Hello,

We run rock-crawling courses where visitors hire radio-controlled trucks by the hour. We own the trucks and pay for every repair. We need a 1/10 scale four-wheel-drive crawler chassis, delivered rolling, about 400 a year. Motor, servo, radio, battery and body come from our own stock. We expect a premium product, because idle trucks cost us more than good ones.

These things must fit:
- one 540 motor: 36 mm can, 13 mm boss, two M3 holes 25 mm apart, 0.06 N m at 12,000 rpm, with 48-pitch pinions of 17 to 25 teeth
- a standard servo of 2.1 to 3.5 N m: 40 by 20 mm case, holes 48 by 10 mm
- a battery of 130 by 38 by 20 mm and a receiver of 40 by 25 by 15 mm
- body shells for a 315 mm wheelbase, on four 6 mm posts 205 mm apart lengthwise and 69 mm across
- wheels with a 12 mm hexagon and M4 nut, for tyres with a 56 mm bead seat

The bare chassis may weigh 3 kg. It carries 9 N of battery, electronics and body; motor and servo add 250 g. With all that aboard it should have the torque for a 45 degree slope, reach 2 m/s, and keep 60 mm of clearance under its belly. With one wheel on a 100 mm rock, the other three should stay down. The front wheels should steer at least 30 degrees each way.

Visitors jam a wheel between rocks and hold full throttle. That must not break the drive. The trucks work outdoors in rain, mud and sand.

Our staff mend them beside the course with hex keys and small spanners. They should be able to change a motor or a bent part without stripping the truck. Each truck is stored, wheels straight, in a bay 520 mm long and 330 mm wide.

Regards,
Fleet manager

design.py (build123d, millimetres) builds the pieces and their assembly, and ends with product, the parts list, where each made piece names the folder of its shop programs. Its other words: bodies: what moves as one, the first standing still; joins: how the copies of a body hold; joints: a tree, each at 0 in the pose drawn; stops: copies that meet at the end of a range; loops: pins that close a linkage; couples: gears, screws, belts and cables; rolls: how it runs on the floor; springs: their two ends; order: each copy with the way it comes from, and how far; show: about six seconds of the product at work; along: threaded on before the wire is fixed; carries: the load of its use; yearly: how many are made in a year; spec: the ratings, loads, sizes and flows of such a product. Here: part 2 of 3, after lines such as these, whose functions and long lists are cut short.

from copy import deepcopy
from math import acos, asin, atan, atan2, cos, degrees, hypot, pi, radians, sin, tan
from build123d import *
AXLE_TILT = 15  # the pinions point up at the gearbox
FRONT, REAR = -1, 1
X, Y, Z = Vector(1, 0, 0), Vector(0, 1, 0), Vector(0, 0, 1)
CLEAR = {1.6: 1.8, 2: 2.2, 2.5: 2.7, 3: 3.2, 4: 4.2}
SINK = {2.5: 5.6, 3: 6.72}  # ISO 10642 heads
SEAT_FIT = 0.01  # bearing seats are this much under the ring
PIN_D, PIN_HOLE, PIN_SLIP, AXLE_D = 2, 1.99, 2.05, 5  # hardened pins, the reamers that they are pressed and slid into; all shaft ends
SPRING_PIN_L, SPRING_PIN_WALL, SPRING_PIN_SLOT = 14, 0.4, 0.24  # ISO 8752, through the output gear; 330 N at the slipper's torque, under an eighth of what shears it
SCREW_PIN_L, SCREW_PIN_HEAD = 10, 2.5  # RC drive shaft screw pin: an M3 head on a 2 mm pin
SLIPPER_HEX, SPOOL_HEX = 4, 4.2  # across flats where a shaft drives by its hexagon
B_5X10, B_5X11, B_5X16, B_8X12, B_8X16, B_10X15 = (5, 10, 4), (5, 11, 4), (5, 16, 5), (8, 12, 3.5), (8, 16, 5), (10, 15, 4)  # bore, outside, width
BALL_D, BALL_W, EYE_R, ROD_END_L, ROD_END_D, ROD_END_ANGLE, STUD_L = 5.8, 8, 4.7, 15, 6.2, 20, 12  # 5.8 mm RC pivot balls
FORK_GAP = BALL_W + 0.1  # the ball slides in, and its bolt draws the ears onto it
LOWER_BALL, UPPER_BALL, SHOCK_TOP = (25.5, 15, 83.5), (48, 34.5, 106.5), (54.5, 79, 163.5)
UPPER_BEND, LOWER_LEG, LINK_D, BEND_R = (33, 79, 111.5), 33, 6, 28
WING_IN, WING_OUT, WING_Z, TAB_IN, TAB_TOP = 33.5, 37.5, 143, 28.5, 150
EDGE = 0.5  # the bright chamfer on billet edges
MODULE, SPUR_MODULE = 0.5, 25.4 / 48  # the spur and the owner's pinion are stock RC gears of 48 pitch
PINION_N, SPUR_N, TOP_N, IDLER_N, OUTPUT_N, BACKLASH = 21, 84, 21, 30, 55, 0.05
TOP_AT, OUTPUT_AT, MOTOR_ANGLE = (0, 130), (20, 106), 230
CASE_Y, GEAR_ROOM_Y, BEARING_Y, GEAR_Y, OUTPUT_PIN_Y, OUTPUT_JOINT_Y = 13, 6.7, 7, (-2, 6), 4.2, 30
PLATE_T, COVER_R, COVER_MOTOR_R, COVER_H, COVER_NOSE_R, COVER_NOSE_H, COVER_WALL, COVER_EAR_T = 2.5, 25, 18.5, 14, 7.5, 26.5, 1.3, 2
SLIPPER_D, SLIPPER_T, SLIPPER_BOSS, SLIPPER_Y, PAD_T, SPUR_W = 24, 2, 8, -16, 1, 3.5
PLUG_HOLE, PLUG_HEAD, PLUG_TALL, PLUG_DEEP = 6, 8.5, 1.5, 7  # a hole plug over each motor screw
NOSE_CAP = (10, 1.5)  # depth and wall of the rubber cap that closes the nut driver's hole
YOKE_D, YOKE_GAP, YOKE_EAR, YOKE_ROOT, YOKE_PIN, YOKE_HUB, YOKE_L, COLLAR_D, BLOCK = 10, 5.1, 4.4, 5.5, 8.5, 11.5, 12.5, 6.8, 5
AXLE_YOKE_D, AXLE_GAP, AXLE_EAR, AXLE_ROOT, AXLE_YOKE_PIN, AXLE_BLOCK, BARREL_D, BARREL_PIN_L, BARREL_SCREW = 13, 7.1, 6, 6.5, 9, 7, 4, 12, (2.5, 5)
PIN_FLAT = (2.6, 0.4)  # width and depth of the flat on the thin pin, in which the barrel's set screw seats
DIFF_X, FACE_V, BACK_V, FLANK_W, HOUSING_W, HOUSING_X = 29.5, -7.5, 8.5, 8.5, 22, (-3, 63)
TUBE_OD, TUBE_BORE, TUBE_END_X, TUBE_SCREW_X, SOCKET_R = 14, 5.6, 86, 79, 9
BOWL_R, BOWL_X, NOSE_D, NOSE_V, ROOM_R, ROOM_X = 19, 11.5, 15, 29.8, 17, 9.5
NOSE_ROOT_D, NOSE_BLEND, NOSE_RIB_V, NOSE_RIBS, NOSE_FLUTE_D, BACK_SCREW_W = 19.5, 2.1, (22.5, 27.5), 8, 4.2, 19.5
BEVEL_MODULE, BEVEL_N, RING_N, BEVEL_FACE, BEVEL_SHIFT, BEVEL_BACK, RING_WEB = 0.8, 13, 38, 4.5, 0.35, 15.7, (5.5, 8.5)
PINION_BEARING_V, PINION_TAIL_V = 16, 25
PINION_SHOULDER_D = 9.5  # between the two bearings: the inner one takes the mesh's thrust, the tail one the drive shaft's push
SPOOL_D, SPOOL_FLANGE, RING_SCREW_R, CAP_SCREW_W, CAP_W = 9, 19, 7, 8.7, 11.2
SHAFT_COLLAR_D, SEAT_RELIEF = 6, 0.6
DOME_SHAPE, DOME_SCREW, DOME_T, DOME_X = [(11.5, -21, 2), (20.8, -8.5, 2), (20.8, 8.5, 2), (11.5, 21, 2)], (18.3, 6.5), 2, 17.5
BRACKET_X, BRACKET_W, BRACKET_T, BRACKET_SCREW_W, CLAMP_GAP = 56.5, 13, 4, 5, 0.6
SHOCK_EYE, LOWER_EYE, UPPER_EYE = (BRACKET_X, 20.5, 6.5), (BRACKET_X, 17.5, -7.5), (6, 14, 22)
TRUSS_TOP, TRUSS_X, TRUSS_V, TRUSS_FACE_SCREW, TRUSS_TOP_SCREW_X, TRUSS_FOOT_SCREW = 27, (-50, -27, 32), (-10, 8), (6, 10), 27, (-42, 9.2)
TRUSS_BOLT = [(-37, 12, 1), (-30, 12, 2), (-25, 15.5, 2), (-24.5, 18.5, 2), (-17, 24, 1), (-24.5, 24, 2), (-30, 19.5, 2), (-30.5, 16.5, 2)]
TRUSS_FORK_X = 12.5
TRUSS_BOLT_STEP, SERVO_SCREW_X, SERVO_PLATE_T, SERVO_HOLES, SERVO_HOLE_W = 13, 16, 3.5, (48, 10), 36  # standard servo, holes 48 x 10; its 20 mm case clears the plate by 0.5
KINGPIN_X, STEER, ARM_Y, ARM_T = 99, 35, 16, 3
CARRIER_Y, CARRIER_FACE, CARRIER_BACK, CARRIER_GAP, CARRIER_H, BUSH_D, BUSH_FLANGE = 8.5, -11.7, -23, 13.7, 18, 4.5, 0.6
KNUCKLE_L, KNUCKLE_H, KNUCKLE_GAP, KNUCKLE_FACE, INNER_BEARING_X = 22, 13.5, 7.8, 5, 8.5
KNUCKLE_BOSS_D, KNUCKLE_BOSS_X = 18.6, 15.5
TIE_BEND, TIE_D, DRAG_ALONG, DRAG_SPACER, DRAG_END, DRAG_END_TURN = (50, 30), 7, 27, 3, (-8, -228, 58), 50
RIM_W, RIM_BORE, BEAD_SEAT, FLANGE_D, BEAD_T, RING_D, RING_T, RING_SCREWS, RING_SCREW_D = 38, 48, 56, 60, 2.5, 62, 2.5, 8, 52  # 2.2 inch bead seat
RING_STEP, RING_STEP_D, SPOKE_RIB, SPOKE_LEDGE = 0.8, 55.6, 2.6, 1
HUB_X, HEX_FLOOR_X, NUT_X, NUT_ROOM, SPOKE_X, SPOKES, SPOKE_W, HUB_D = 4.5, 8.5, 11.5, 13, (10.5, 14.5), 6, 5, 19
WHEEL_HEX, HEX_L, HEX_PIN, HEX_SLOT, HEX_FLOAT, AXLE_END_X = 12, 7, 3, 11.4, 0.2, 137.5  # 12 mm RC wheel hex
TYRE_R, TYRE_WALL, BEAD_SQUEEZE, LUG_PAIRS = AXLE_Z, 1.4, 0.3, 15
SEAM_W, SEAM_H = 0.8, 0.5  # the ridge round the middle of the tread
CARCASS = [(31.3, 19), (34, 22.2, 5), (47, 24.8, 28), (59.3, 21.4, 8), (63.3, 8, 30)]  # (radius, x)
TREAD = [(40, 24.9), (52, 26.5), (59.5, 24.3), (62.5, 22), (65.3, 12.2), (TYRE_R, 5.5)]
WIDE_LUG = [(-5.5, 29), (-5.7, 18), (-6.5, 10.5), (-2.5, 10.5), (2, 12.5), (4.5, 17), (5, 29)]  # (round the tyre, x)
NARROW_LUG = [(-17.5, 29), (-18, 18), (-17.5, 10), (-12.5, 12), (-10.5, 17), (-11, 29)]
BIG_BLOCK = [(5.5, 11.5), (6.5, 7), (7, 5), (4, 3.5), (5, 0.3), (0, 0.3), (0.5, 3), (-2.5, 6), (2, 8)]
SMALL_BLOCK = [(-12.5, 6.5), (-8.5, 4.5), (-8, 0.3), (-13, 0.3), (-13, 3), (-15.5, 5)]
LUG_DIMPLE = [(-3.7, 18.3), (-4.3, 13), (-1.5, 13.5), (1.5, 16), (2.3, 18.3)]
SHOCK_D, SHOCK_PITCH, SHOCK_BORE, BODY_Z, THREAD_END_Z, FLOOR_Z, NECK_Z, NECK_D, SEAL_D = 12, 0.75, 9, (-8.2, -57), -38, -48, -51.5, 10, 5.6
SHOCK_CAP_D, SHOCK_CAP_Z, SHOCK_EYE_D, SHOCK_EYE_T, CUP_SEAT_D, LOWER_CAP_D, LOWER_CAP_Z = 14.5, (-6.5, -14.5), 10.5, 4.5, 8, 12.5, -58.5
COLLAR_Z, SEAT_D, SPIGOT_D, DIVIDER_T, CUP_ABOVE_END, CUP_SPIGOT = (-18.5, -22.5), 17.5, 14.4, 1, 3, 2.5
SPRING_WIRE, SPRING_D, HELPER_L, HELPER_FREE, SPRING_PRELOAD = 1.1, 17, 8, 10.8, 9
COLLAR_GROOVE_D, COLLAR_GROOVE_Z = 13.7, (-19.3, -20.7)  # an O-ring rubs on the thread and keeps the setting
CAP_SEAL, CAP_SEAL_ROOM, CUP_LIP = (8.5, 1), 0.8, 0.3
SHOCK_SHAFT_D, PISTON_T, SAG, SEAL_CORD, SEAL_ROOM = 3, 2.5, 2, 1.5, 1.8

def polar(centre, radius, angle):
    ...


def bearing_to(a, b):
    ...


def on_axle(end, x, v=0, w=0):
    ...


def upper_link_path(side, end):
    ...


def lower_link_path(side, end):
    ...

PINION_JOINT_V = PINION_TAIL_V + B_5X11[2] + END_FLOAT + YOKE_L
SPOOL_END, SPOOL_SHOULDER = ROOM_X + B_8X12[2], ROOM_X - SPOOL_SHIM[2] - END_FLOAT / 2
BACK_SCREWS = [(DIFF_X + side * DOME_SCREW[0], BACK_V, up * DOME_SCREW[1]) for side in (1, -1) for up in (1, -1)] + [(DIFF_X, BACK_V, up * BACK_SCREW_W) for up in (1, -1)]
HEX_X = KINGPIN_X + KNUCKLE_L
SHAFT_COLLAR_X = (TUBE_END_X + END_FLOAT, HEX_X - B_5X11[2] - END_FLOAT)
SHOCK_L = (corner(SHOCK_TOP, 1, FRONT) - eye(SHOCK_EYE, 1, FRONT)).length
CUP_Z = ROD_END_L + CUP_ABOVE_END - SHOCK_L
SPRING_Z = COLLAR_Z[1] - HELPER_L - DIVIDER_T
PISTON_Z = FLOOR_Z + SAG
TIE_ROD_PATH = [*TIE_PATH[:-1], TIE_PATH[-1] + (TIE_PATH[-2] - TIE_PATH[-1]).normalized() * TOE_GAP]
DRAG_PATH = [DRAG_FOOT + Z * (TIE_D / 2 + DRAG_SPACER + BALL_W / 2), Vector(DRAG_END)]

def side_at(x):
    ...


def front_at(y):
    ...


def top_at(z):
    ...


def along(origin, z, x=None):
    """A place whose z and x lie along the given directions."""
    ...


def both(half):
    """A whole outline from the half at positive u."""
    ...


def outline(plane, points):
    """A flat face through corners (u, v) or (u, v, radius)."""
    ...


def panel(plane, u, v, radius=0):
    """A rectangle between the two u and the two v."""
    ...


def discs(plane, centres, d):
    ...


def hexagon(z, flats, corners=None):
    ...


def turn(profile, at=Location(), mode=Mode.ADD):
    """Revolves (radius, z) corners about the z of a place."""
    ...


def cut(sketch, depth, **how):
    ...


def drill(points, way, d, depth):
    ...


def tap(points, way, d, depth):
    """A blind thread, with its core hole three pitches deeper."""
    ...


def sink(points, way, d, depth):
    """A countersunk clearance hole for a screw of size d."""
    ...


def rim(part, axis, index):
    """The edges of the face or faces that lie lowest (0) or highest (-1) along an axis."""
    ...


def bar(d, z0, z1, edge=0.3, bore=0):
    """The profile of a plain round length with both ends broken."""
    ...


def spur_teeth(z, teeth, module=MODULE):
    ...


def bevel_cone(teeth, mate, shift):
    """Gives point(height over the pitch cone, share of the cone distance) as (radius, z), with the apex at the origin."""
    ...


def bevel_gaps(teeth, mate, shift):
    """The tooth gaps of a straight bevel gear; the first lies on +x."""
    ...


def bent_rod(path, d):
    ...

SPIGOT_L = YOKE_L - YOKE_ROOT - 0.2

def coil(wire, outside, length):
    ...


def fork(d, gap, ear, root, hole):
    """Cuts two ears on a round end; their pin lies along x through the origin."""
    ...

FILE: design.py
# ---- Axles; the housing is the same above and below, and lies upside down at the rear
def make_axle_housing():
    right, left = HOUSING_X
    flank = [(right, FLANK_W), (0, FLANK_W, 6), (DIFF_X - 12.5, HOUSING_W, 2), (DIFF_X + 12.5, HOUSING_W, 2), (2 * DIFF_X, FLANK_W, 6), (left, FLANK_W)]
    across, centre = along((DIFF_X, 0, 0), X), (DIFF_X, 0, 0)
    with BuildPart() as housing:
        turn([(0, -BOWL_X), (BOWL_R, -BOWL_X, 3), (BOWL_R, BOWL_X, 3), (0, BOWL_X)], across)
        cut(panel(front_at(0), (0, 60), (-30, 30)), 30)
        extrude(outline(front_at(BACK_V), flank + [(p[0], -p[1], *p[2:]) for p in flank[::-1]]), BACK_V - FACE_V)
        turn([(0, 0), (NOSE_ROOT_D / 2, 0), (NOSE_ROOT_D / 2, NOSE_RIB_V[0]), (NOSE_D / 2, NOSE_RIB_V[1]), (NOSE_D / 2, NOSE_V - EDGE), (NOSE_D / 2 - EDGE, NOSE_V), (0, NOSE_V)], along(centre, Y))
        fillet([edge for edge in housing.edges().filter_by(GeomType.BSPLINE) if edge.center().Y > BOWL_R - 4], NOSE_BLEND)
        cut(discs(front_at(NOSE_RIB_V[0] - 0.5), [polar((DIFF_X, 0), (NOSE_D + NOSE_FLUTE_D) / 2 + 0.1, 360 * (k + 0.5) / NOSE_RIBS) for k in range(NOSE_RIBS)], NOSE_FLUTE_D), -NOSE_V)
        turn([(0, left), (TUBE_OD / 2, left), (TUBE_OD / 2, TUBE_END_X - EDGE), (TUBE_OD / 2 - EDGE, TUBE_END_X), (0, TUBE_END_X)], along((0, 0, 0), X))
        turn([(0, -ROOM_X), (ROOM_R, -ROOM_X, 3), (ROOM_R, ROOM_X, 3), (0, ROOM_X)], across, Mode.SUBTRACT)  # gear room
        cut(panel(front_at(0), (DIFF_X - ROOM_X, DIFF_X + ROOM_X), (-ROOM_R, ROOM_R), 3), -FACE_V)
        cut(panel(front_at(0), (DIFF_X - SPOOL_END - 2.2, DIFF_X + SPOOL_END + 2.2), (-CAP_W - 0.3, CAP_W + 0.3), 2.1), -FACE_V)
        drill([(right, 0, 0)], X, B_8X12[1], DIFF_X + SPOOL_END - right)
        drill([centre], X, B_8X12[1] - 2, SPOOL_END + 0.4)
        drill([centre], X, TUBE_BORE, TUBE_END_X)
        drill([(TUBE_END_X, 0, 0)], -X, B_5X10[1] - SEAT_FIT, B_5X10[2])
        drill([centre], Y, B_5X16[1] - SEAT_FIT, PINION_BEARING_V + B_5X16[2])
        drill([centre], Y, PINION_SHOULDER_D, NOSE_V)
        drill([(DIFF_X, NOSE_V, 0)], -Y, B_5X11[1] - SEAT_FIT, NOSE_V - PINION_TAIL_V)
        tap([(DIFF_X + side * (SPOOL_END - 1.1), 0, up * CAP_SCREW_W) for side in (1, -1) for up in (1, -1)], Y, 2, 4.7)
        tap([(DIFF_X + side * DOME_SCREW[0], FACE_V, up * DOME_SCREW[1]) for side in (1, -1) for up in (1, -1)], Y, 2, 3.7)
        tap([(TRUSS_FACE_SCREW[0], FACE_V, up * TRUSS_FACE_SCREW[1]) for up in (1, -1)], Y, 2.5, 6.3)
        drill([(BRACKET_X, FACE_V, up * BRACKET_SCREW_W) for up in (1, -1)], Y, CLEAR[2.5], BACK_V - FACE_V)
        tap(BACK_SCREWS, -Y, 2, 4.6)
        for up in (1, -1):  # the upper hole takes the truss screw, the lower one the drain plug
            drill([(TRUSS_TOP_SCREW_X, 0, up * HOUSING_W)], -Z * up, 3, HOUSING_W - ROOM_R + 0.5)
        drill([TUBE_SCREW_WAY * -8 + X * TUBE_SCREW_X], TUBE_SCREW_WAY, 3, 16)
    return housing.part


TUBE_SCREW_WAY = Vector(0, sin(radians(AXLE_TILT)), cos(radians(AXLE_TILT)))  # upright on the front axle


def make_axle_tube():
    """Built along z, which is the housing's x; x is v and y is w."""
    across = Vector(TUBE_SCREW_WAY.Y, TUBE_SCREW_WAY.Z)
    r, seat, spigot_r, shoulder, end = TUBE_OD / 2, (B_5X10[1] - SEAT_FIT) / 2, B_8X12[1] / 2 + 0.02, HOUSING_X[0], DIFF_X - SPOOL_END
    with BuildPart() as tube:
        turn([(TUBE_BORE / 2, B_5X10[2] - TUBE_END_X), (seat, B_5X10[2] - TUBE_END_X), (seat, -TUBE_END_X), (r - EDGE, -TUBE_END_X), (r, EDGE - TUBE_END_X), (r, shoulder),
              (spigot_r, shoulder), (spigot_r, end - 0.3), (spigot_r - 0.3, end), (5, end), (5, end - 0.5), (TUBE_BORE / 2, end - 0.5)])
        drill([(-r, up * BRACKET_SCREW_W, -BRACKET_X) for up in (1, -1)], X, CLEAR[2.5], TUBE_OD)
        drill([(0, r, TRUSS_FOOT_SCREW[0])], -Y, 2.5, r)
        drill([across * -8 - Z * TUBE_SCREW_X], across, 3, 16)
    return tube.part


def make_axle_cover():
    across = along((0, 0, 0), X)
    with BuildPart() as cover:
        turn([(0, -DOME_X), (9, -DOME_X), (BOWL_R, -ROOM_X - 0.5, 1.5), (BOWL_R, ROOM_X + 0.5, 1.5), (9, DOME_X), (0, DOME_X)], across)
        cut(panel(front_at(FACE_V), (-30, 30), (-30, 30)), -40)
        extrude(outline(front_at(FACE_V), both(DOME_SHAPE)), DOME_T)
        turn([(0, -ROOM_X), (ROOM_R, -ROOM_X, 3), (ROOM_R, ROOM_X, 3), (0, ROOM_X)], across, Mode.SUBTRACT)
        drill([(side * DOME_SCREW[0], FACE_V, up * DOME_SCREW[1]) for side in (1, -1) for up in (1, -1)], -Y, CLEAR[2], DOME_T)
    return cover.part


def make_bearing_cap():
    with BuildPart() as cap:
        extrude(outline(side_at(ROOM_X + 0.1), [(0, -CAP_W), (0, CAP_W), (-4, CAP_W), (-4, 6.5, 1.5), (-7.3, 4.5, 2), (-7.3, -4.5, 2), (-4, -6.5, 1.5), (-4, -CAP_W)]), 4.4)
        drill([(ROOM_X, 0, 0)], X, B_8X12[1], 6)
        drill([(SPOOL_END - 1.1, 0, up * CAP_SCREW_W) for up in (1, -1)], -Y, CLEAR[2], 4)
    return cap.part


def ring_screws(z):
    return [(*polar((0, 0), RING_SCREW_R, 90 * k), z) for k in range(4)]


def make_spool():
    r, journal, web = SPOOL_D / 2 - 0.01, B_8X12[0] / 2, RING_WEB[0]
    with BuildPart() as spool:
        turn([(0, -SPOOL_END), (journal - 0.3, -SPOOL_END), (journal, 0.3 - SPOOL_END), (journal, -SPOOL_SHOULDER), (r, -SPOOL_SHOULDER), (r, web - 2), (SPOOL_FLANGE / 2, web - 2), (SPOOL_FLANGE / 2, web), (r, web),
              (r, SPOOL_SHOULDER), (journal, SPOOL_SHOULDER), (journal, SPOOL_END - 0.3), (journal - 0.3, SPOOL_END), (0, SPOOL_END)])
        cut(hexagon(-SPOOL_END, SPOOL_HEX), 2 * SPOOL_END)
        drill(ring_screws(web), -Z, CLEAR[2], 2)
    return spool.part


BEVEL_TOE = 1 - 2 * BEVEL_FACE / (BEVEL_MODULE * hypot(BEVEL_N, RING_N))


def make_ring_gear():
    point, gaps = bevel_cone(RING_N, BEVEL_N, -BEVEL_SHIFT), bevel_gaps(RING_N, BEVEL_N, -BEVEL_SHIFT)
    heel, toe = point(1, 1), point(1, BEVEL_TOE)
    with BuildPart() as gear:
        turn([(SPOOL_D / 2, RING_WEB[1]), (heel[0] - 1.2, RING_WEB[1]), (heel[0], RING_WEB[1] - 1.2), heel, toe, (toe[0] - 0.7, RING_WEB[0]), (SPOOL_D / 2, RING_WEB[0])])
        add(gaps, mode=Mode.SUBTRACT)
        drill(ring_screws(RING_WEB[0]), Z, 2, RING_WEB[1] - RING_WEB[0])
    return gear.part


def make_bevel_pinion():
    point, gaps = bevel_cone(BEVEL_N, RING_N, BEVEL_SHIFT), bevel_gaps(BEVEL_N, RING_N, BEVEL_SHIFT)
    heel, toe, r, tip = point(1, 1), point(1, BEVEL_TOE), AXLE_D / 2, PINION_JOINT_V - YOKE_L + SPIGOT_L
    with BuildPart() as gear:
        turn([(0, toe[1]), toe, heel, (heel[0], BEVEL_BACK), (r + 0.75, BEVEL_BACK), (r + 0.75, PINION_BEARING_V), (r, PINION_BEARING_V), (r, tip - 0.3), (r - 0.3, tip), (0, tip)])
        add(gaps, mode=Mode.SUBTRACT)
        turn([(0, toe[1]), (1.35, toe[1]), (1.25, BEVEL_BACK + 2, 0.5), (0, BEVEL_BACK + 2)], mode=Mode.SUBTRACT)  # cored, so that it sinters evenly
        drill([(-r, 0, PINION_JOINT_V - YOKE_PIN)], X, PIN_SLIP, AXLE_D)
    return gear.part


HALF_SHAFT_GAP, HALF_SHAFT_HEX = 1, 12.5


def axle_tip(shoulder, end):
    """The profile of an axle's M4 end, with its thread relief."""
    return [(AXLE_D / 2, shoulder), (1.5, shoulder), (1.5, shoulder + 1.2), (2, shoulder + 1.2), (2, end - 0.5), (1.5, end), (0, end)]


def half_shaft(side, end):
    """Built along z, which is the distance from the middle of the vehicle toward its wheel."""
    r, start = AXLE_D / 2, side * DIFF_X + HALF_SHAFT_GAP
    shoulder = start + HALF_SHAFT_HEX
    with BuildPart() as shaft:
        if end == FRONT:
            tip = KINGPIN_X - AXLE_ROOT - 0.2
            turn([(0, shoulder), (r, shoulder), (r, tip - 0.3), (r - 0.3, tip), (0, tip)])
            drill([(-r, 0, KINGPIN_X - AXLE_YOKE_PIN)], X, PIN_SLIP, AXLE_D)
        else:  # the collar lies between the bearings of tube and lockout, and locates the shaft both ways
            collar, (inner, outer) = SHAFT_COLLAR_D / 2, SHAFT_COLLAR_X
            turn([(0, shoulder), (r, shoulder), (r, inner), (collar, inner), (collar, outer), (r, outer), *axle_tip(HEX_X + HEX_L - 0.3, AXLE_END_X)])
            drill([(-r, 0, HEX_X + HEX_PIN)], X, PIN_SLIP, AXLE_D)
        extrude(hexagon(start, SPOOL_HEX - 0.1), HALF_SHAFT_HEX)
    return shaft.part


def make_front_short_shaft():
    return half_shaft(1, FRONT)


def make_front_long_shaft():
    return half_shaft(-1, FRONT)


def make_rear_short_shaft():
    return half_shaft(1, REAR)


def make_rear_long_shaft():
    return half_shaft(-1, REAR)


def make_lockout():
    start, end, socket, seat = KINGPIN_X + CARRIER_BACK, HEX_X + 1, TUBE_OD / 2 + 0.025, (B_5X11[1] - SEAT_FIT) / 2
    relief, seat_start = (B_5X11[1] + SEAT_RELIEF) / 2, HEX_X - B_5X11[2]
    with BuildPart() as lockout:
        turn([(socket, start + 0.3), (socket + 0.3, start), (9 - EDGE, start), (9, start + EDGE), (9, TUBE_END_X + 6), (7.75, end - EDGE), (7.75 - EDGE, end), (4.25, end), (4.25, HEX_X),
              (seat, HEX_X), (seat, seat_start), (relief, seat_start - 0.6), (relief, TUBE_END_X + 0.3), (relief + 0.3, TUBE_END_X), (socket, TUBE_END_X)])
        drill([(-9, 0, TUBE_SCREW_X)], X, CLEAR[3], 18)
    return lockout.part


def make_link_bracket():
    (_, sv, sw), (_, lv, lw) = SHOCK_EYE, LOWER_EYE
    with BuildPart() as bracket:
        extrude(outline(side_at(0), [(BACK_V, -FLANK_W), (lv + 2, lw - 6, 4), (lv + 5, lw, 4), (lv + 1, 0, 3), (sv + 4.5, sw - 1, 4), (sv + 3, sw + 5.5, 4), (BACK_V, FLANK_W + 1.5)]), BRACKET_W / 2, both=True)
        cut(panel(top_at(-20), (-FORK_GAP / 2, FORK_GAP / 2), (BACK_V + BRACKET_T, 30)), 40)
        drill([(-BRACKET_W / 2, sv, sw), (-BRACKET_W / 2, lv, lw)], X, CLEAR[3], BRACKET_W)
        drill([(0, BACK_V, up * BRACKET_SCREW_W) for up in (1, -1)], Y, 2.5, BRACKET_T)
    return bracket.part


def make_bracket_clamp():
    """Half of the clamp; the link bracket's screws draw two of them onto the tube."""
    heads = [(0, -BACK_V, up * BRACKET_SCREW_W) for up in (1, -1)]
    with BuildPart() as clamp:
        extrude(outline(side_at(0), [(-BACK_V, -FLANK_W, 1), (-CLAMP_GAP / 2, -FLANK_W), (-CLAMP_GAP / 2, FLANK_W), (-BACK_V, FLANK_W, 1)]), BRACKET_W / 2, both=True)
        drill([(-BRACKET_W / 2, 0, 0)], X, TUBE_OD, BRACKET_W)
        drill(heads, Y, CLEAR[2.5], BACK_V)
        drill(heads, Y, 4.7, BACK_V + FACE_V)
    return clamp.part


def make_front_truss():
    (toe, knee, tip), (face, back), (_, v, w) = TRUSS_X, TRUSS_V, UPPER_EYE
    crown, ear = [(tip, HOUSING_W), (tip, TRUSS_TOP), (knee, TRUSS_TOP, 3), (toe, 10)], FORK_GAP / 2
    with BuildPart() as truss:
        extrude(outline(front_at(FACE_V), crown + [(toe, 5.2), (-6, 5.2, 2), (-3, 7.3, 2), (7, 7.3, 1), (8.7, 10.5, 2), (8.7, 14, 2), (14, HOUSING_W, 2)]), FACE_V - face)
        extrude(outline(front_at(back), crown + [(toe, TUBE_OD / 2), (-37, TUBE_OD / 2), (-37, 13.5, 3), (knee + 1, HOUSING_W, 3)]), back - FACE_V)
        chamfer(rim(truss, Axis.Y, 0), EDGE)
        for x0, x1 in ((ear - UPPER_EYE[0], UPPER_EYE[0] - ear), (UPPER_EYE[0] + ear, TRUSS_FORK_X), (-TRUSS_FORK_X, -UPPER_EYE[0] - ear)):
            extrude(outline(side_at(x0), [(back, HOUSING_W), (v - 2, w - 3.5, 2), (v + 3.5, w - 3.5, 3), (v + 3.5, w + 4, 3), (back, TRUSS_TOP)]), x1 - x0)
        for k in range(3):
            cut(outline(front_at(face), [(p[0] + k * TRUSS_BOLT_STEP, *p[1:]) for p in TRUSS_BOLT]), -0.8)
        cut(panel(front_at(face), (toe - 1, -3), (4, 9.5)), -0.8)
        drill([(-20, v, w)], X, CLEAR[3], 40)
        drill([(TRUSS_FACE_SCREW[0], face, TRUSS_FACE_SCREW[1])], Y, CLEAR[2.5], FACE_V - face)
        sink([(TRUSS_TOP_SCREW_X, 0, TRUSS_TOP)], -Z, 3, TRUSS_TOP - HOUSING_W)
        drill([(side * SERVO_SCREW_X, 0, HOUSING_W) for side in (1, -1)], Z, 3, TRUSS_TOP - HOUSING_W)
        drill([(TRUSS_FOOT_SCREW[0], 0, TRUSS_FOOT_SCREW[1])], Z, 5.2, TRUSS_TOP)
        drill([(TRUSS_FOOT_SCREW[0], 0, TRUSS_FOOT_SCREW[1])], -Z, CLEAR[2.5], 3)
    return truss.part


def make_rear_truss():
    front = make_front_truss()
    with BuildPart() as truss:
        add(front)
        mirror(about=Plane.XZ, mode=Mode.REPLACE)
    return truss.part


def make_servo_mount():
    x, top, face = SERVO_HOLES[0] / 2, TRUSS_TOP + SERVO_PLATE_T, TRUSS_V[0] + 4
    with BuildPart() as mount:
        extrude(panel(top_at(TRUSS_TOP), (-x - 5, x + 5), (TRUSS_V[0], 11), 3), SERVO_PLATE_T)
        chamfer(rim(mount, Axis.Z, -1), EDGE)
        for side in (1, -1):
            extrude(outline(side_at(side * x), [(face, top), (8, top), (8, top + 6, 2), (face + 6, top + 11, 4), (face + 6, top + 19, 1.5), (face, top + 19, 1.5)]), 2.9, both=True)
            drill([(side * x, face, SERVO_HOLE_W + SERVO_HOLES[1])], Y, 3, 6)
            tap([(side * x, face, SERVO_HOLE_W)], Y, 3, 7)
        sink([(side * SERVO_SCREW_X, 0, top) for side in (1, -1)], -Z, 3, SERVO_PLATE_T)
    return mount.part


# ---- Steering; the kingpin is the z axis and the wheel lies toward +x
def make_hub_carrier():
    half = [(CARRIER_BACK, SOCKET_R), (-14.7, SOCKET_R, 1.5), (-13, CARRIER_H, 8), (5, CARRIER_H)]
    with BuildPart() as carrier:
        extrude(outline(front_at(0), half + [(p[0], -p[1], *p[2:]) for p in half[::-1]]), CARRIER_Y, both=True)
        extrude(outline(Plane.XY, [(CARRIER_BACK, -CARRIER_Y), (CARRIER_FACE, -CARRIER_Y), (4.2, -3.2, 3), (4.2, 3.2, 3), (CARRIER_FACE, CARRIER_Y), (CARRIER_BACK, CARRIER_Y)]), CARRIER_H, both=True, mode=Mode.INTERSECT)
        cut(panel(front_at(0), (CARRIER_FACE, 14), (-CARRIER_GAP, CARRIER_GAP), 6), CARRIER_Y, both=True)
        drill([(CARRIER_BACK, 0, 0)], X, TUBE_OD + 0.05, TUBE_END_X - KINGPIN_X - CARRIER_BACK)
        drill([(CARRIER_BACK, 0, 0)], X, 8.5, -CARRIER_BACK)
        drill([(0, 0, -CARRIER_H)], Z, BUSH_D, 2 * CARRIER_H)
        drill([(TUBE_SCREW_X - KINGPIN_X, 0, -9)], Z, CLEAR[3], 18)
    return carrier.part


def make_knuckle():
    heel = CARRIER_FACE * cos(radians(STEER)) + CARRIER_Y * sin(radians(STEER))  # the arm's heel stops on the carrier's corner
    hub, boss = KNUCKLE_FACE + 6, KNUCKLE_BOSS_D / 2
    with BuildPart() as knuckle:
        extrude(outline(Plane.XY, [(-4.2, -3.6, 3.2), (KNUCKLE_FACE, -6), (hub, -6), (hub, 6), (KNUCKLE_FACE, 6), (-4.2, 3.6, 3.2)]), KNUCKLE_H, both=True)
        cut(panel(front_at(0), (-10, KNUCKLE_FACE), (-KNUCKLE_GAP, KNUCKLE_GAP)), 10, both=True)
        extrude(panel(side_at(KNUCKLE_FACE), (-9.5, 9.5), (-9.5, 9.5), 5), hub - KNUCKLE_FACE)
        turn([(0, hub), (boss, hub), (boss, KNUCKLE_BOSS_X - EDGE), (boss - EDGE, KNUCKLE_BOSS_X), (7.5, KNUCKLE_BOSS_X), (7.5, KNUCKLE_L - EDGE), (7.5 - EDGE, KNUCKLE_L), (0, KNUCKLE_L)], along((0, 0, 0), X))
        for z in (FORK_GAP / 2, -FORK_GAP / 2 - ARM_T):
            extrude(outline(top_at(z), [(hub, -7), (hub, -13, 3), (2.5, -ARM_Y - 4, 4), (heel, -ARM_Y - 4, 3.5), (heel, -12.7, 0.5), (KNUCKLE_FACE, -11, 2), (KNUCKLE_FACE, -7)]), ARM_T)
        drill([(0, 0, 0)], X, B_10X15[1] - SEAT_FIT, INNER_BEARING_X + B_10X15[2])
        drill([(0, 0, 0)], X, 13, INNER_BEARING_X + B_10X15[2] + 0.4)
        drill([(KNUCKLE_L, 0, 0)], -X, B_5X11[1] - SEAT_FIT, B_5X11[2])
        drill([(0, 0, 0)], X, 9, KNUCKLE_L)
        drill([(0, 0, -KNUCKLE_H)], Z, 3, 2 * KNUCKLE_H)
        drill([(0, -ARM_Y, -KNUCKLE_H)], Z, CLEAR[3], 2 * KNUCKLE_H)
    return knuckle.part


def make_kingpin_bush():
    top, r = CARRIER_H + 0.1, BUSH_D / 2 - 0.025
    with BuildPart() as bush:
        turn([(CLEAR[3] / 2 - 0.05, KNUCKLE_H), (r - 0.2, KNUCKLE_H), (r, KNUCKLE_H + 0.2), (r, top), (3.25, top), (3.25, top + BUSH_FLANGE), (CLEAR[3] / 2 - 0.05, top + BUSH_FLANGE)])
    return bush.part


def make_stub_axle():
    r, seat, shoulder, seat_end = AXLE_YOKE_D / 2, B_10X15[0] / 2, KNUCKLE_L - B_5X11[2], INNER_BEARING_X + B_10X15[2] - 0.2
    with BuildPart() as stub:
        turn([(0, -AXLE_EAR / 2), (r, -AXLE_EAR / 2), (r, INNER_BEARING_X - 0.4), (seat + 0.7, INNER_BEARING_X - 0.4), (seat + 0.7, INNER_BEARING_X), (seat, INNER_BEARING_X), (seat, seat_end - 0.3), (seat - 0.3, seat_end),
              (COLLAR_D / 2, seat_end), (COLLAR_D / 2, shoulder), (AXLE_D / 2, shoulder), *axle_tip(KNUCKLE_L + HEX_L - 0.3, AXLE_END_X - KINGPIN_X)])
        fork(AXLE_YOKE_D, AXLE_GAP, AXLE_EAR, AXLE_ROOT, PIN_SLIP)
        drill([(-r, 0, KNUCKLE_L + HEX_PIN)], X, PIN_SLIP, AXLE_YOKE_D)
    return stub.part


def make_tie_rod():
    rod = bent_rod(TIE_ROD_PATH, TIE_D)
    with BuildPart() as tie:
        add(rod)
        drill([(DRAG_ALONG - ROD_END_L, 0, -TIE_D / 2)], Z, 3, TIE_D)
    return tie.part


def make_drag_link():
    return bent_rod(DRAG_PATH, LINK_D)


def make_upper_link():
    return bent_rod(upper_link_path(1, FRONT), LINK_D)


def make_lower_link():
    return bent_rod(lower_link_path(1, FRONT), LINK_D)


# ---- Shocks
SEAL_Z = FLOOR_Z - 1.5
SHOCK_THREADS = {  # male, diameter, from, to
    "Shock body": [(True, SHOCK_D, BODY_Z[0], THREAD_END_Z), (True, NECK_D, BODY_Z[1], NECK_Z - 1.2)],
    "Shock cap": [(False, SHOCK_D, SHOCK_CAP_Z[1], BODY_Z[0] - 1.5)],
    "Shock lower cap": [(False, NECK_D, NECK_Z - 0.9, BODY_Z[1] + 1.3)],
    "Preload collar": [(False, SHOCK_D, COLLAR_Z[0], COLLAR_Z[1] - 1)],
}


def make_shock_body():
    """Both caps seat on the body's ends, which sets the squeeze of the seals."""
    r, neck, (top, bottom), seal = SHOCK_D / 2, NECK_D / 2, BODY_Z, CAP_SEAL[0] / 2 + CAP_SEAL[1]
    with BuildPart() as body:
        turn([(SHOCK_BORE / 2, top - CAP_SEAL_ROOM), (seal, top - CAP_SEAL_ROOM), (seal, top), (r - 0.3, top), (r, top - 0.3), (r, THREAD_END_Z), (r - 0.55, THREAD_END_Z - 0.55), (r - 0.55, NECK_Z), (neck - 0.55, NECK_Z), (neck - 0.55, NECK_Z - 1.2), (neck, NECK_Z - 1.2), (neck, bottom + 0.5), (neck - 0.5, bottom),
              (SEAL_D / 2, bottom), (SEAL_D / 2, SEAL_Z), (1.6, SEAL_Z), (1.6, FLOOR_Z), (SHOCK_BORE / 2, FLOOR_Z)])
    return body.part


def make_shock_cap():
    r, (top, bottom), floor = SHOCK_CAP_D / 2, SHOCK_CAP_Z, BODY_Z[0]
    with BuildPart() as cap:
        turn([(0, top), (r - 0.8, top), (r, top - 0.8), (r, bottom + EDGE), (r - EDGE, bottom), (SHOCK_D / 2, bottom), (SHOCK_D / 2, floor), (0, floor)])
        extrude(outline(side_at(0), both([(SHOCK_EYE_D / 2, top), (SHOCK_EYE_D / 2, SHOCK_EYE_D / 2, SHOCK_EYE_D / 2 - 0.01)])), SHOCK_EYE_T / 2, both=True)
        drill([(-SHOCK_EYE_T / 2, 0, 0)], X, CUP_SEAT_D, SHOCK_EYE_T)
    return cap.part


def make_shock_lower_cap():
    r, top = LOWER_CAP_D / 2, NECK_Z - 0.9
    with BuildPart() as cap:
        turn([(NECK_D / 2, top), (r - 0.3, top), (r, top - 0.3), (r, LOWER_CAP_Z + 0.8), (r - 0.8, LOWER_CAP_Z), (1.6, LOWER_CAP_Z), (1.6, BODY_Z[1]), (NECK_D / 2, BODY_Z[1])])
    return cap.part


def make_preload_collar():
    r, (top, seat) = SEAT_D / 2, COLLAR_Z
    with BuildPart() as collar:
        turn([(SHOCK_D / 2, top), (r - 0.8, top), (r, top - 0.8), (r, seat), (SPIGOT_D / 2, seat), (SPIGOT_D / 2, seat - 1), (SHOCK_D / 2, seat - 1)])
        drill([(0, 0, COLLAR_GROOVE_Z[0])], -Z, COLLAR_GROOVE_D, COLLAR_GROOVE_Z[0] - COLLAR_GROOVE_Z[1])
    return collar.part


def make_spring_divider():
    bore, r = SHOCK_D / 2 + 0.15, SPIGOT_D / 2
    with BuildPart() as divider:
        turn([(bore, -2), (r, -2), (r, 0), (SPRING_D / 2, 0), (SPRING_D / 2, DIVIDER_T), (r, DIVIDER_T), (r, DIVIDER_T + 2), (bore, DIVIDER_T + 2)])
    return divider.part


def make_spring_cup():
    """z = 0 is the spring's seat."""
    r, socket = SEAT_D / 2, ROD_END_D / 2 + 0.1
    with BuildPart() as cup:
        turn([(1.6, CUP_SPIGOT), (SPIGOT_D / 2 - EDGE, CUP_SPIGOT), (SPIGOT_D / 2, CUP_SPIGOT - EDGE), (SPIGOT_D / 2, 0), (r, 0), (r, -1.5), (5, -4), (4.2, -6), (socket, -6), (socket, -CUP_ABOVE_END), (1.6, -CUP_ABOVE_END)])
    return cup.part


def make_shock_shaft():
    r, top, bottom = SHOCK_SHAFT_D / 2, PISTON_Z + PISTON_T + 2.4, ROD_END_L - STUD_L / 2 - SHOCK_L
    with BuildPart() as shaft:
        turn([(0, top), (0.75, top), (1, top - 0.25), (1, PISTON_Z), (r, PISTON_Z), (r, bottom + 0.35), (r - 0.35, bottom), (0, bottom)])
    return shaft.part


def make_piston():
    with BuildPart() as piston:
        turn(bar(SHOCK_BORE - 0.1, 0, PISTON_T, 0.3, 2.05))
        drill([(*polar((0, 0), 3.1, 120 * k), 0) for k in range(3)], Z, 1.1, PISTON_T)
    return piston.part


GUIDE_L = SEAL_Z - BODY_Z[1] - 2 * SEAL_ROOM


def make_guide_bush():
    with BuildPart() as bush:
        turn(bar(SEAL_D - 0.06, 0, GUIDE_L, 0.2, SHOCK_SHAFT_D + 0.05))
    return bush.part


def make_main_spring():
    return coil(SPRING_WIRE, SPRING_D, SPRING_Z - CUP_Z)


def make_helper_spring():
    return coil(SPRING_WIRE, SPRING_D, HELPER_L)


def make_shock_standoff():
    length, bore = SHOCK_TOP[0] - BALL_W / 2 - WING_OUT, CLEAR[3] / 2
    with BuildPart() as standoff:
        turn([(bore, 0), (3.2, 0), (3.5, 0.3), (3.5, 3.5), (2.7, 4.5), (2.7, 6), (3.2, 6.7), (3.2, 8.5), (2.5, length), (bore, length)])
    return standoff.part


# ---- Wheels; built along z, which points away from the vehicle
def rim_screws(z):
    return [(*polar((0, 0), RING_SCREW_D / 2, 360 * (k + 0.5) / RING_SCREWS), z) for k in range(RING_SCREWS)]

def make_wheel():
    edge, seat, flange, bore = RIM_W / 2, BEAD_SEAT / 2, FLANGE_D / 2, RIM_BORE / 2
    barrel = [(seat - 2.5, 8), (seat - 2.5, 12), (flange, edge - BEAD_T - 1), (flange, edge - BEAD_T), (seat, edge - BEAD_T), (seat, edge), (bore, edge)]
    with BuildPart() as wheel:
        turn([(r, -z) for r, z in barrel[:0:-1]] + barrel[1:] + [(bore, SPOKE_X[1]), (NUT_ROOM / 2, SPOKE_X[1]), (NUT_ROOM / 2, NUT_X), (CLEAR[4] / 2, NUT_X),
             (CLEAR[4] / 2, HUB_X), (HUB_D / 2, HUB_X), (HUB_D / 2, SPOKE_X[0]), (bore, SPOKE_X[0])])
        for floor, spoke, margin in ((HUB_X, SPOKE_W, 1.5), (SPOKE_X[1] - SPOKE_LEDGE, SPOKE_RIB, 0.6)):  # the windows, and the ledge round each
            with BuildSketch(top_at(floor)) as windows:
                Circle(bore - margin)
                Circle(HUB_D / 2 + margin - 0.5, mode=Mode.SUBTRACT)
                for k in range(SPOKES // 2):
                    Rectangle(RIM_BORE, spoke, rotation=360 * k / SPOKES, mode=Mode.SUBTRACT)
                fillet(windows.vertices(), 2.1)
            extrude(amount=SPOKE_X[1] - floor, mode=Mode.SUBTRACT)
        with BuildSketch(top_at(HUB_X)) as socket:
            RegularPolygon(WHEEL_HEX / 2 + 0.05, 6, major_radius=False)
            fillet(socket.vertices(), 1.6)
        extrude(amount=HEX_FLOOR_X - HUB_X, mode=Mode.SUBTRACT)
        tap(rim_screws(edge), -Z, 1.6, 4.1)
        tap(rim_screws(-edge), Z, 1.6, 4.1)
    return wheel.part


def make_bead_ring():
    with BuildPart() as ring:
        turn([(RIM_BORE / 2, 0), (RING_D / 2, 0), (RING_D / 2, RING_T - EDGE), (RING_D / 2 - EDGE, RING_T),
              (RING_STEP_D / 2 + RING_STEP, RING_T), (RING_STEP_D / 2, RING_T - RING_STEP), (RIM_BORE / 2, RING_T - RING_STEP)])
        drill(rim_screws(0), Z, CLEAR[1.6], RING_T)
    return ring.part


def make_wheel_hex():
    """The wheel nut draws it onto the cross pin, clear of the bearing; its closed slot keeps the loose pin in."""
    with BuildPart() as hub:
        extrude(hexagon(1.5, WHEEL_HEX, WHEEL_HEX + 1.2), HEX_L - 1.5)
        extrude(discs(top_at(HEX_FLOAT), [(0, 0)], COLLAR_D + 0.4), 1.5 - HEX_FLOAT)
        drill([(0, 0, 0)], Z, AXLE_D + 0.05, HEX_L)
        with BuildSketch():
            SlotOverall(HEX_SLOT, PIN_D + 0.1)
        extrude(amount=HEX_PIN + PIN_D / 2, mode=Mode.SUBTRACT)
    return hub.part


def both_sides(half):
    return half + [(p[0], -p[1], *p[2:]) for p in half[::-1]]


def carcass_inside(extra=0):
    """Half the section of the room in the tyre."""
    wall = TYRE_WALL + extra
    return [(32.2, RIM_W / 2 - BEAD_T - BEAD_SQUEEZE - extra), (35.2, CARCASS[1][1] - wall, 3), (CARCASS[2][0], CARCASS[2][1] - wall, 24), (CARCASS[3][0] - 0.75 * wall, CARCASS[3][1] - 0.8 * wall, 5.5), (CARCASS[4][0] - wall, CARCASS[4][1], 28)]


def tyre_lugs():
    """The lugs of one pitch of the tread on one side of the tyre."""
    step, crown = 360 / LUG_PAIRS, CARCASS[4][0] - 1
    lugs = []
    for shape, foot, low in ((WIDE_LUG, 44, 0), (NARROW_LUG, 41, 0.4), (BIG_BLOCK, None, 0), (SMALL_BLOCK, None, 0)):
        middle = (max(p[0] for p in shape) + min(p[0] for p in shape)) / 2
        shape = [(u - middle, x) for u, x in shape]
        with BuildPart() as lug:
            if foot:
                extrude(outline(side_at(foot), shape), 30)
                extrude(outline(Plane.XY, [(foot, shape[0][0] * 0.6), (56, shape[0][0] - 0.6), (74, shape[0][0] - 3), (74, shape[-1][0] + 3), (56, shape[-1][0] + 0.6), (foot, shape[-1][0] * 0.6)]), 30, mode=Mode.INTERSECT)
            else:
                extrude(outline(side_at(crown - 2), shape), 10)
            skin = [(p[0], p[1] - low, *p[2:]) for p in TREAD]
            turn([(40, 22.2), (CARCASS[2][0], CARCASS[2][1] - 1.2), (CARCASS[3][0] - 2.5, CARCASS[3][1] - 1.4), (CARCASS[3][0] - 0.2, CARCASS[3][1] - 4.5), (crown, 7), (crown, -1), (TYRE_R, -1)] + skin[::-1], Rot(0, 0, 180), Mode.INTERSECT)
            if foot:
                turn([(48.5, 25.2), (49.7, 25.3), (49.7, 30), (48.5, 30)], Rot(0, 0, 180), Mode.SUBTRACT)
                turn([(63.1, 16.3), (67, 15.6), (66, 19.2), (63, 16.7)] if low else [(62.3, 19.6), (66, 19), (65, 22.4), (62.2, 20)], Rot(0, 0, 180), Mode.SUBTRACT)
            if foot and not low:
                cut(outline(Plane((63.2, 0, 16), x_dir=Y, z_dir=(1, 0, 0.29)), [(u - middle, x - 16) for u, x in LUG_DIMPLE]), 5)
        lugs.append(Rot(0, 0, middle * step / (2 * pi * crown / LUG_PAIRS + 0.7)) * lug.part)
    return lugs


def make_tyre():
    seat, edge, crown = BEAD_SEAT / 2, RIM_W / 2, CARCASS[4][0]
    lugs = tyre_lugs()
    with BuildPart() as tyre:
        turn(both_sides([(seat, edge), *CARCASS, (crown, SEAM_W / 2), (crown + SEAM_H, SEAM_W / 2)]), Rot(0, 0, 7))
        add([Rot(0, 0, 360 * k / LUG_PAIRS) * Rot(flip, 0, 0) * deepcopy(lug) for k in range(LUG_PAIRS) for flip in (0, 180) for lug in lugs])
        turn(both_sides([(seat - 1, edge - BEAD_T - BEAD_SQUEEZE), *carcass_inside()]), Rot(0, 0, 7), Mode.SUBTRACT)
    return tyre.part


def make_tyre_foam():
    with BuildPart() as foam:
        turn(both_sides([(FLANGE_D / 2 + 0.2, RIM_W / 2 - BEAD_T - BEAD_SQUEEZE - 0.2), *carcass_inside(0.2)]))
    return foam.part


# ---- Bought parts
def hex_socket(z, flats, depth):
    cut(hexagon(z, flats), -depth)


def shank(d, length):
    return [(d / 2, 0.12 * d - length), (0.38 * d, -length), (0, -length)]


def make_cap_screw(d, length):
    r = {1.6: 1.5, 2: 1.9, 2.5: 2.25, 3: 2.75}[d]
    with BuildPart() as screw:
        turn([(0, d), (r - 0.1 * d, d), (r, 0.9 * d), (r, 0), (d / 2, 0), *shank(d, length)])
        hex_socket(d, max(d - 0.5, 1.5), 0.55 * d)
    return screw.part


def make_button_screw(d, length):
    r, high = {2.5: (2.35, 1.4), 3: (2.85, 1.65)}[d]
    with BuildPart() as screw:
        turn([(0, high), (0.4 * d, high), (0.75 * r, 0.72 * high, 2), (r, 0.15 * high), (r, 0), (d / 2, 0), *shank(d, length)])
        hex_socket(high, d - 1, 0.6 * high)
    return screw.part


def make_sunk_screw(d, length):
    with BuildPart() as screw:
        turn([(0, 0), (SINK[d] / 2, 0), (d / 2, (d - SINK[d]) / 2), *shank(d, length)])
        hex_socket(0, d - 1, 0.44 * d)
    return screw.part


def make_set_screw(d, length):
    with BuildPart() as screw:
        turn([(0, 0), (d / 2, 0), *shank(d, length)])
        hex_socket(0, d / 2, 1.2)
    return screw.part


def make_nut(d, flats, high, crown=0, flange=0):
    with BuildPart() as nut:
        extrude(hexagon(0, flats, flats * 1.13), high)
        if crown:
            turn([(0, high), (0.47 * flats, high), (0.4 * flats, high + crown), (0, high + crown)])
        if flange:
            turn([(0, 0), (flange / 2, 0), (flange / 2, 0.8), (flats / 2, 1.5), (0, 1.5)])
        drill([(0, 0, 0)], Z, d, high + crown)
    return nut.part


def make_pin(length):
    with BuildPart() as pin:
        turn(bar(PIN_D, 0, length, 0.2))
    return pin.part


def make_spring_pin():
    end = SPRING_PIN_L / 2
    with BuildPart() as pin:
        turn(bar(PIN_D, -end, end, 0.2, PIN_D - 2 * SPRING_PIN_WALL))
        cut(panel(top_at(-end), (0, PIN_D), (-SPRING_PIN_SLOT / 2, SPRING_PIN_SLOT / 2)), SPRING_PIN_L)
    return pin.part


def make_joint_pin():
    wide, deep = PIN_FLAT
    with BuildPart() as pin:
        turn(bar(PIN_D, -BARREL_PIN_L / 2, BARREL_PIN_L / 2, 0.2))
        cut(panel(side_at(PIN_D / 2), (-PIN_D, PIN_D), (-wide / 2, wide / 2)), -deep)
    return pin.part


def make_tube(bore, outside, length):
    return coil((outside - bore) / 2, outside, length)


def make_spur_gear():
    with BuildPart() as spur:
        extrude(spur_teeth(0, SPUR_N, SPUR_MODULE), SPUR_W)
        drill([(0, 0, 0)], Z, SLIPPER_BOSS, SPUR_W)
        drill([(*polar((0, 0), 16, 45 * k), 0) for k in range(8)], Z, 5, SPUR_W)
    return spur.part


def make_screw_pin():
    with BuildPart() as screw:
        turn([(0, 0), (1.5, 0), (1.5, -SCREW_PIN_HEAD), (PIN_D / 2, -SCREW_PIN_HEAD), *shank(PIN_D, SCREW_PIN_L)])
        hex_socket(0, 1.5, 1.5)
    return screw.part


def make_hole_plug():
    """Its four fingers wedge behind the wall."""
    r, head = PLUG_HOLE / 2 - 0.05, PLUG_HEAD / 2
    with BuildPart() as plug:
        turn([(0, PLUG_TALL), (head - 1, PLUG_TALL), (head, PLUG_TALL - 0.3), (head, 0), (r, 0), (r, -0.4), (r + 0.31, -3.1), (r - 0.5, -PLUG_DEEP), (r - 1, -PLUG_DEEP), (r - 1, 0), (0, 0)])
        with BuildSketch(top_at(-0.8)):
            for angle in (0, 90):
                Rectangle(PLUG_HEAD, 1.2, rotation=angle)
        extrude(amount=-PLUG_DEEP, mode=Mode.SUBTRACT)
    return plug.part


def make_nose_cap():
    """It follows the taper of the spur cover's nose, whose end is z = 0."""
    deep, wall = NOSE_CAP
    inside = COVER_NOSE_R - SEAT_FIT
    mouth = inside + 0.45 * deep / (COVER_NOSE_H - COVER_H)
    with BuildPart() as cap:
        turn([(0, wall), (inside + wall, wall, 1), (mouth + wall, -deep), (mouth, -deep), (inside, 0), (0, 0)])
    return cap.part


def make_o_ring(bore, cord):
    with BuildPart() as ring:
        Torus((bore + cord) / 2, cord / 2)
    return ring.part


def make_inner_ring(bore, outside, width):
    return make_tube(bore, 0.68 * bore + 0.32 * outside, width)


def make_outer_ring(bore, outside, width):
    inside, land = (0.68 * bore + 0.32 * outside) / 2 + 0.03, (0.25 * bore + 0.75 * outside) / 2
    with BuildPart() as ring:
        turn([(inside, 0.3), (land, 0.3), (land, 0), (outside / 2, 0), (outside / 2, width), (land, width), (land, width - 0.3), (inside, width - 0.3)])
    return ring.part


def make_pivot_ball():
    neck, end = 1.95, BALL_W / 2
    with BuildPart() as ball:
        Sphere(BALL_D / 2)
        turn(both_sides([(neck, 2.2), (2.5, end), (0, end)]))
        drill([(0, 0, -end)], Z, 3.05, BALL_W)
    return ball.part


def ball_socket(radius, half):
    turn(both_sides([(2.4, 0.9), (3.7, half), (radius - 0.4, half), (radius, half - 0.4)]))


def make_rod_end(angle):
    """The eye lies round z; the shank runs along +x, bent toward +z by the angle."""
    way = Vector(cos(radians(angle)), 0, sin(radians(angle)))
    with BuildPart() as end:
        ball_socket(EYE_R, 2)
        turn([(0, 3.9), (1.8, 3.9), (2, 5), (ROD_END_D / 2, 9.5), (ROD_END_D / 2, ROD_END_L), (0, ROD_END_L)], along((0, 0, 0), way, Y))
        extrude(outline(Plane(along((0, 0, 0), Vector(-way.Z, 0, way.X), way)), [(3.3, -2.4), (10, -2.2), (10, 2.2), (3.3, 2.4)]), 1.3, both=True)
        Sphere(BALL_D / 2 + 0.02, mode=Mode.SUBTRACT)
        drill([way * ROD_END_L], -way, 3, STUD_L / 2 + 0.8)
    return end.part


def make_ball_cup():
    """Its lips snap out on both sides of the shock cap's eye."""
    r, eye_side = CUP_SEAT_D / 2, SHOCK_EYE_T / 2
    with BuildPart() as cup:
        turn(both_sides([(2.4, 0.9), (3.7, 2), (r - 0.1, eye_side + 0.45), (r, eye_side + 0.45), (r + CUP_LIP, eye_side + 0.05), (r, eye_side + 0.05)]))
        Sphere(BALL_D / 2 + 0.02, mode=Mode.SUBTRACT)
    return cup.part


# ---- Where each copy goes, what it moves with, and in which order it is put in
PIECES, PLACES, BODIES, JOINS = {}, {}, {"chassis": []}, []
JOINTS, STOPS, LOOPS, COUPLES, SPRINGS, ROLLING = [], [], [], [], [], []
END_NAME, SIDE_NAME, SIDES = {FRONT: "front", REAR: "rear"}, {1: "left", -1: "right"}, (1, -1)
HOME, OTHER_SIDE = Location(), Rot(0, 0, 180)
SCREW_STANDARD = {"Cap": "ISO4762", "Button": "ISO7380", "Countersunk": "ISO10642", "Set": "ISO4026"}
RIDE_HEIGHT = {f"{end} {side} shock": 0 for end in END_NAME.values() for side in SIDE_NAME.values()}
BEARING_GRAMS = {B_5X10: 1.2, B_5X11: 1.6, B_5X16: 5, B_8X12: 1, B_8X16: 3.5, B_10X15: 1.9}


def xyz(vector):
    return [round(v, 4) + 0.0 for v in Vector(vector)]


def spot(place, x=0, y=0, z=0):
    return (place * Pos(x, y, z)).position


def ways(place):
    plane = Plane(place)
    return plane.x_dir, plane.y_dir, plane.z_dir


def put(name, body, *places):
    """Records copies of a piece and gives their names."""
    PLACES.setdefault(name, []).extend(places)
    copies = [f"{name}-{len(PLACES[name]) - k}" for k in range(len(places))][::-1]
    BODIES.setdefault(body, []).extend(copies)
    return copies


def step(copies, way=None, travel=None):
    return [{"put": copies} if way is None else {"put": copies, "from": xyz(Vector(way).normalized()), "travel": travel}]


def group(name, steps, way=None, travel=None):
    return [{"group": name, "steps": steps}] + step([f"@{name}"], way, travel)


def join(copies, other, how):
    JOINS.extend([copy, mate, how] for copy in copies for mate in other)
    return copies


def hinge(name, on, moves, at, axis, **more):
    JOINTS.append({"name": name, "type": "hinge", "on": on, "moves": moves, "at": xyz(at), "axis": xyz(axis), **more})


def ball_joint(name, on, moves, at, axis, **more):
    JOINTS.append({"name": name, "type": "ball", "on": on, "moves": moves, "at": xyz(at), "axis": xyz(Vector(axis).normalized()), "range": {"tilt": [-20, 20], "lean": [-20, 20], "turn": [-15, 15]}, **more})


def stance(steer, twist_left=0, twist_right=0):
    """The steering angle, and how far each diagonal pair of shocks is pushed in."""
    return {"steer": steer, "front left shock": twist_left, "rear right shock": twist_left, "front right shock": twist_right, "rear left shock": twist_right}


def screws(kind, d, length, body, heads, way, bright=False):
    """One step of screws, whose heads seat at the points and face the way they come from."""
    name = f"{kind} screw M{d}x{length}" + " bright" * bright
    PIECES[name] = {"bought": f"{SCREW_STANDARD[kind]} M{d}x{length}", "finish": "zinc steel" if bright else "blackened steel"}
    return step(put(name, body, *[along(head, way) for head in heads]), way, length + 1)


def bolt(kind, length, body, head, way, grip, nut_way):
    """An M3 screw with its lock nut, which is held ready from the side."""
    return step(put("Lock nut M3", body, along(head - way * grip, -way)), nut_way, 10) + screws(kind, 3, length, body, [head], way)


def pin(length, body, middle, way, tight_in=()):
    PIECES[f"Pin 2x{length}"] = {"bought": f"hardened dowel pin {PIN_D} m6 x {length}, steel, ISO 8734", "material": "hardened steel, 60 HRC", "finish": "ground steel", "grams": round(0.025 * length, 2)}
    return step(join(put(f"Pin 2x{length}", body, along(middle - way * length / 2, way)), tight_in, "press"), way, length + 1)


def bearing(size, seat, shaft_body, seat_body, place):
    """Both rings of a rubber-sealed ball bearing."""
    name = "Bearing {}x{}x{}".format(*size)
    for ring, share in (("inner", 0.3), ("outer", 0.7)):
        PIECES[f"{name} {ring}"] = {"bought": "rubber-sealed ball bearing {} x {} x {}".format(*size), "material": "bearing steel 100Cr6", "finish": "steel", "grams": round(share * BEARING_GRAMS[size], 2)}
    return put(f"{name} inner", shaft_body, place) + join(put(f"{name} outer", seat_body, place), seat, "press")


def meshed(at, teeth, mate_at, mate_teeth, mate_angle):
    """The angle of a gear whose gap faces its mate's tooth."""
    line = bearing_to(mate_at, at)
    return line + 180 + ((line - mate_angle) * mate_teeth + 180) / teeth


def in_gearbox(at, y=0, angle=0):
    return along((at[0], y, at[1]), -Y, (cos(radians(angle)), 0, sin(radians(angle))))


def drive_line(end):
    """The two joint centres of a drive shaft, its direction, and the direction of its yokes' pins."""
    a, b = Vector(OUTPUT_AT[0], end * OUTPUT_JOINT_Y, OUTPUT_AT[1]), on_axle(end, DIFF_X, PINION_JOINT_V)
    way = (b - a).normalized()
    return a, b, way, X.cross(way).normalized()


def pinned_yoke(body, centre, hub, across, piece="Yoke", pin_z=YOKE_PIN):
    """A yoke pushed onto its shaft, and the screw pin that holds it."""
    yoke, head = put(piece, body, along(centre, hub, across)), centre + hub * pin_z + across * (AXLE_D / 2 + SCREW_PIN_HEAD)
    return yoke, step(yoke, -hub, 9) + step(put("Screw pin", body, along(head, across)), across, SCREW_PIN_L + 3)


def cross(body, centre, long_way, short_way, yoke_body, yoke, hub):
    """The block of a universal joint, put into a yoke on its through pin."""
    block = put("Cross block", body, along(centre, long_way.cross(short_way), long_way))
    return step(block, -hub, 6) + pin(10, yoke_body, centre, long_way, yoke)


def half_pins(body, centre, way, yoke):
    return [s for side in SIDES for s in pin(4, body, centre + way * side * (YOKE_D / 2 - 2), way * side, yoke)]


def close_cross(body, yoke_body, centre, way, block=BLOCK):
    """Each ear of the far yoke closes the loop."""
    LOOPS.extend({"between": [body, yoke_body], "at": xyz(centre + way * side * block / 2), "axis": xyz(way)} for side in SIDES)
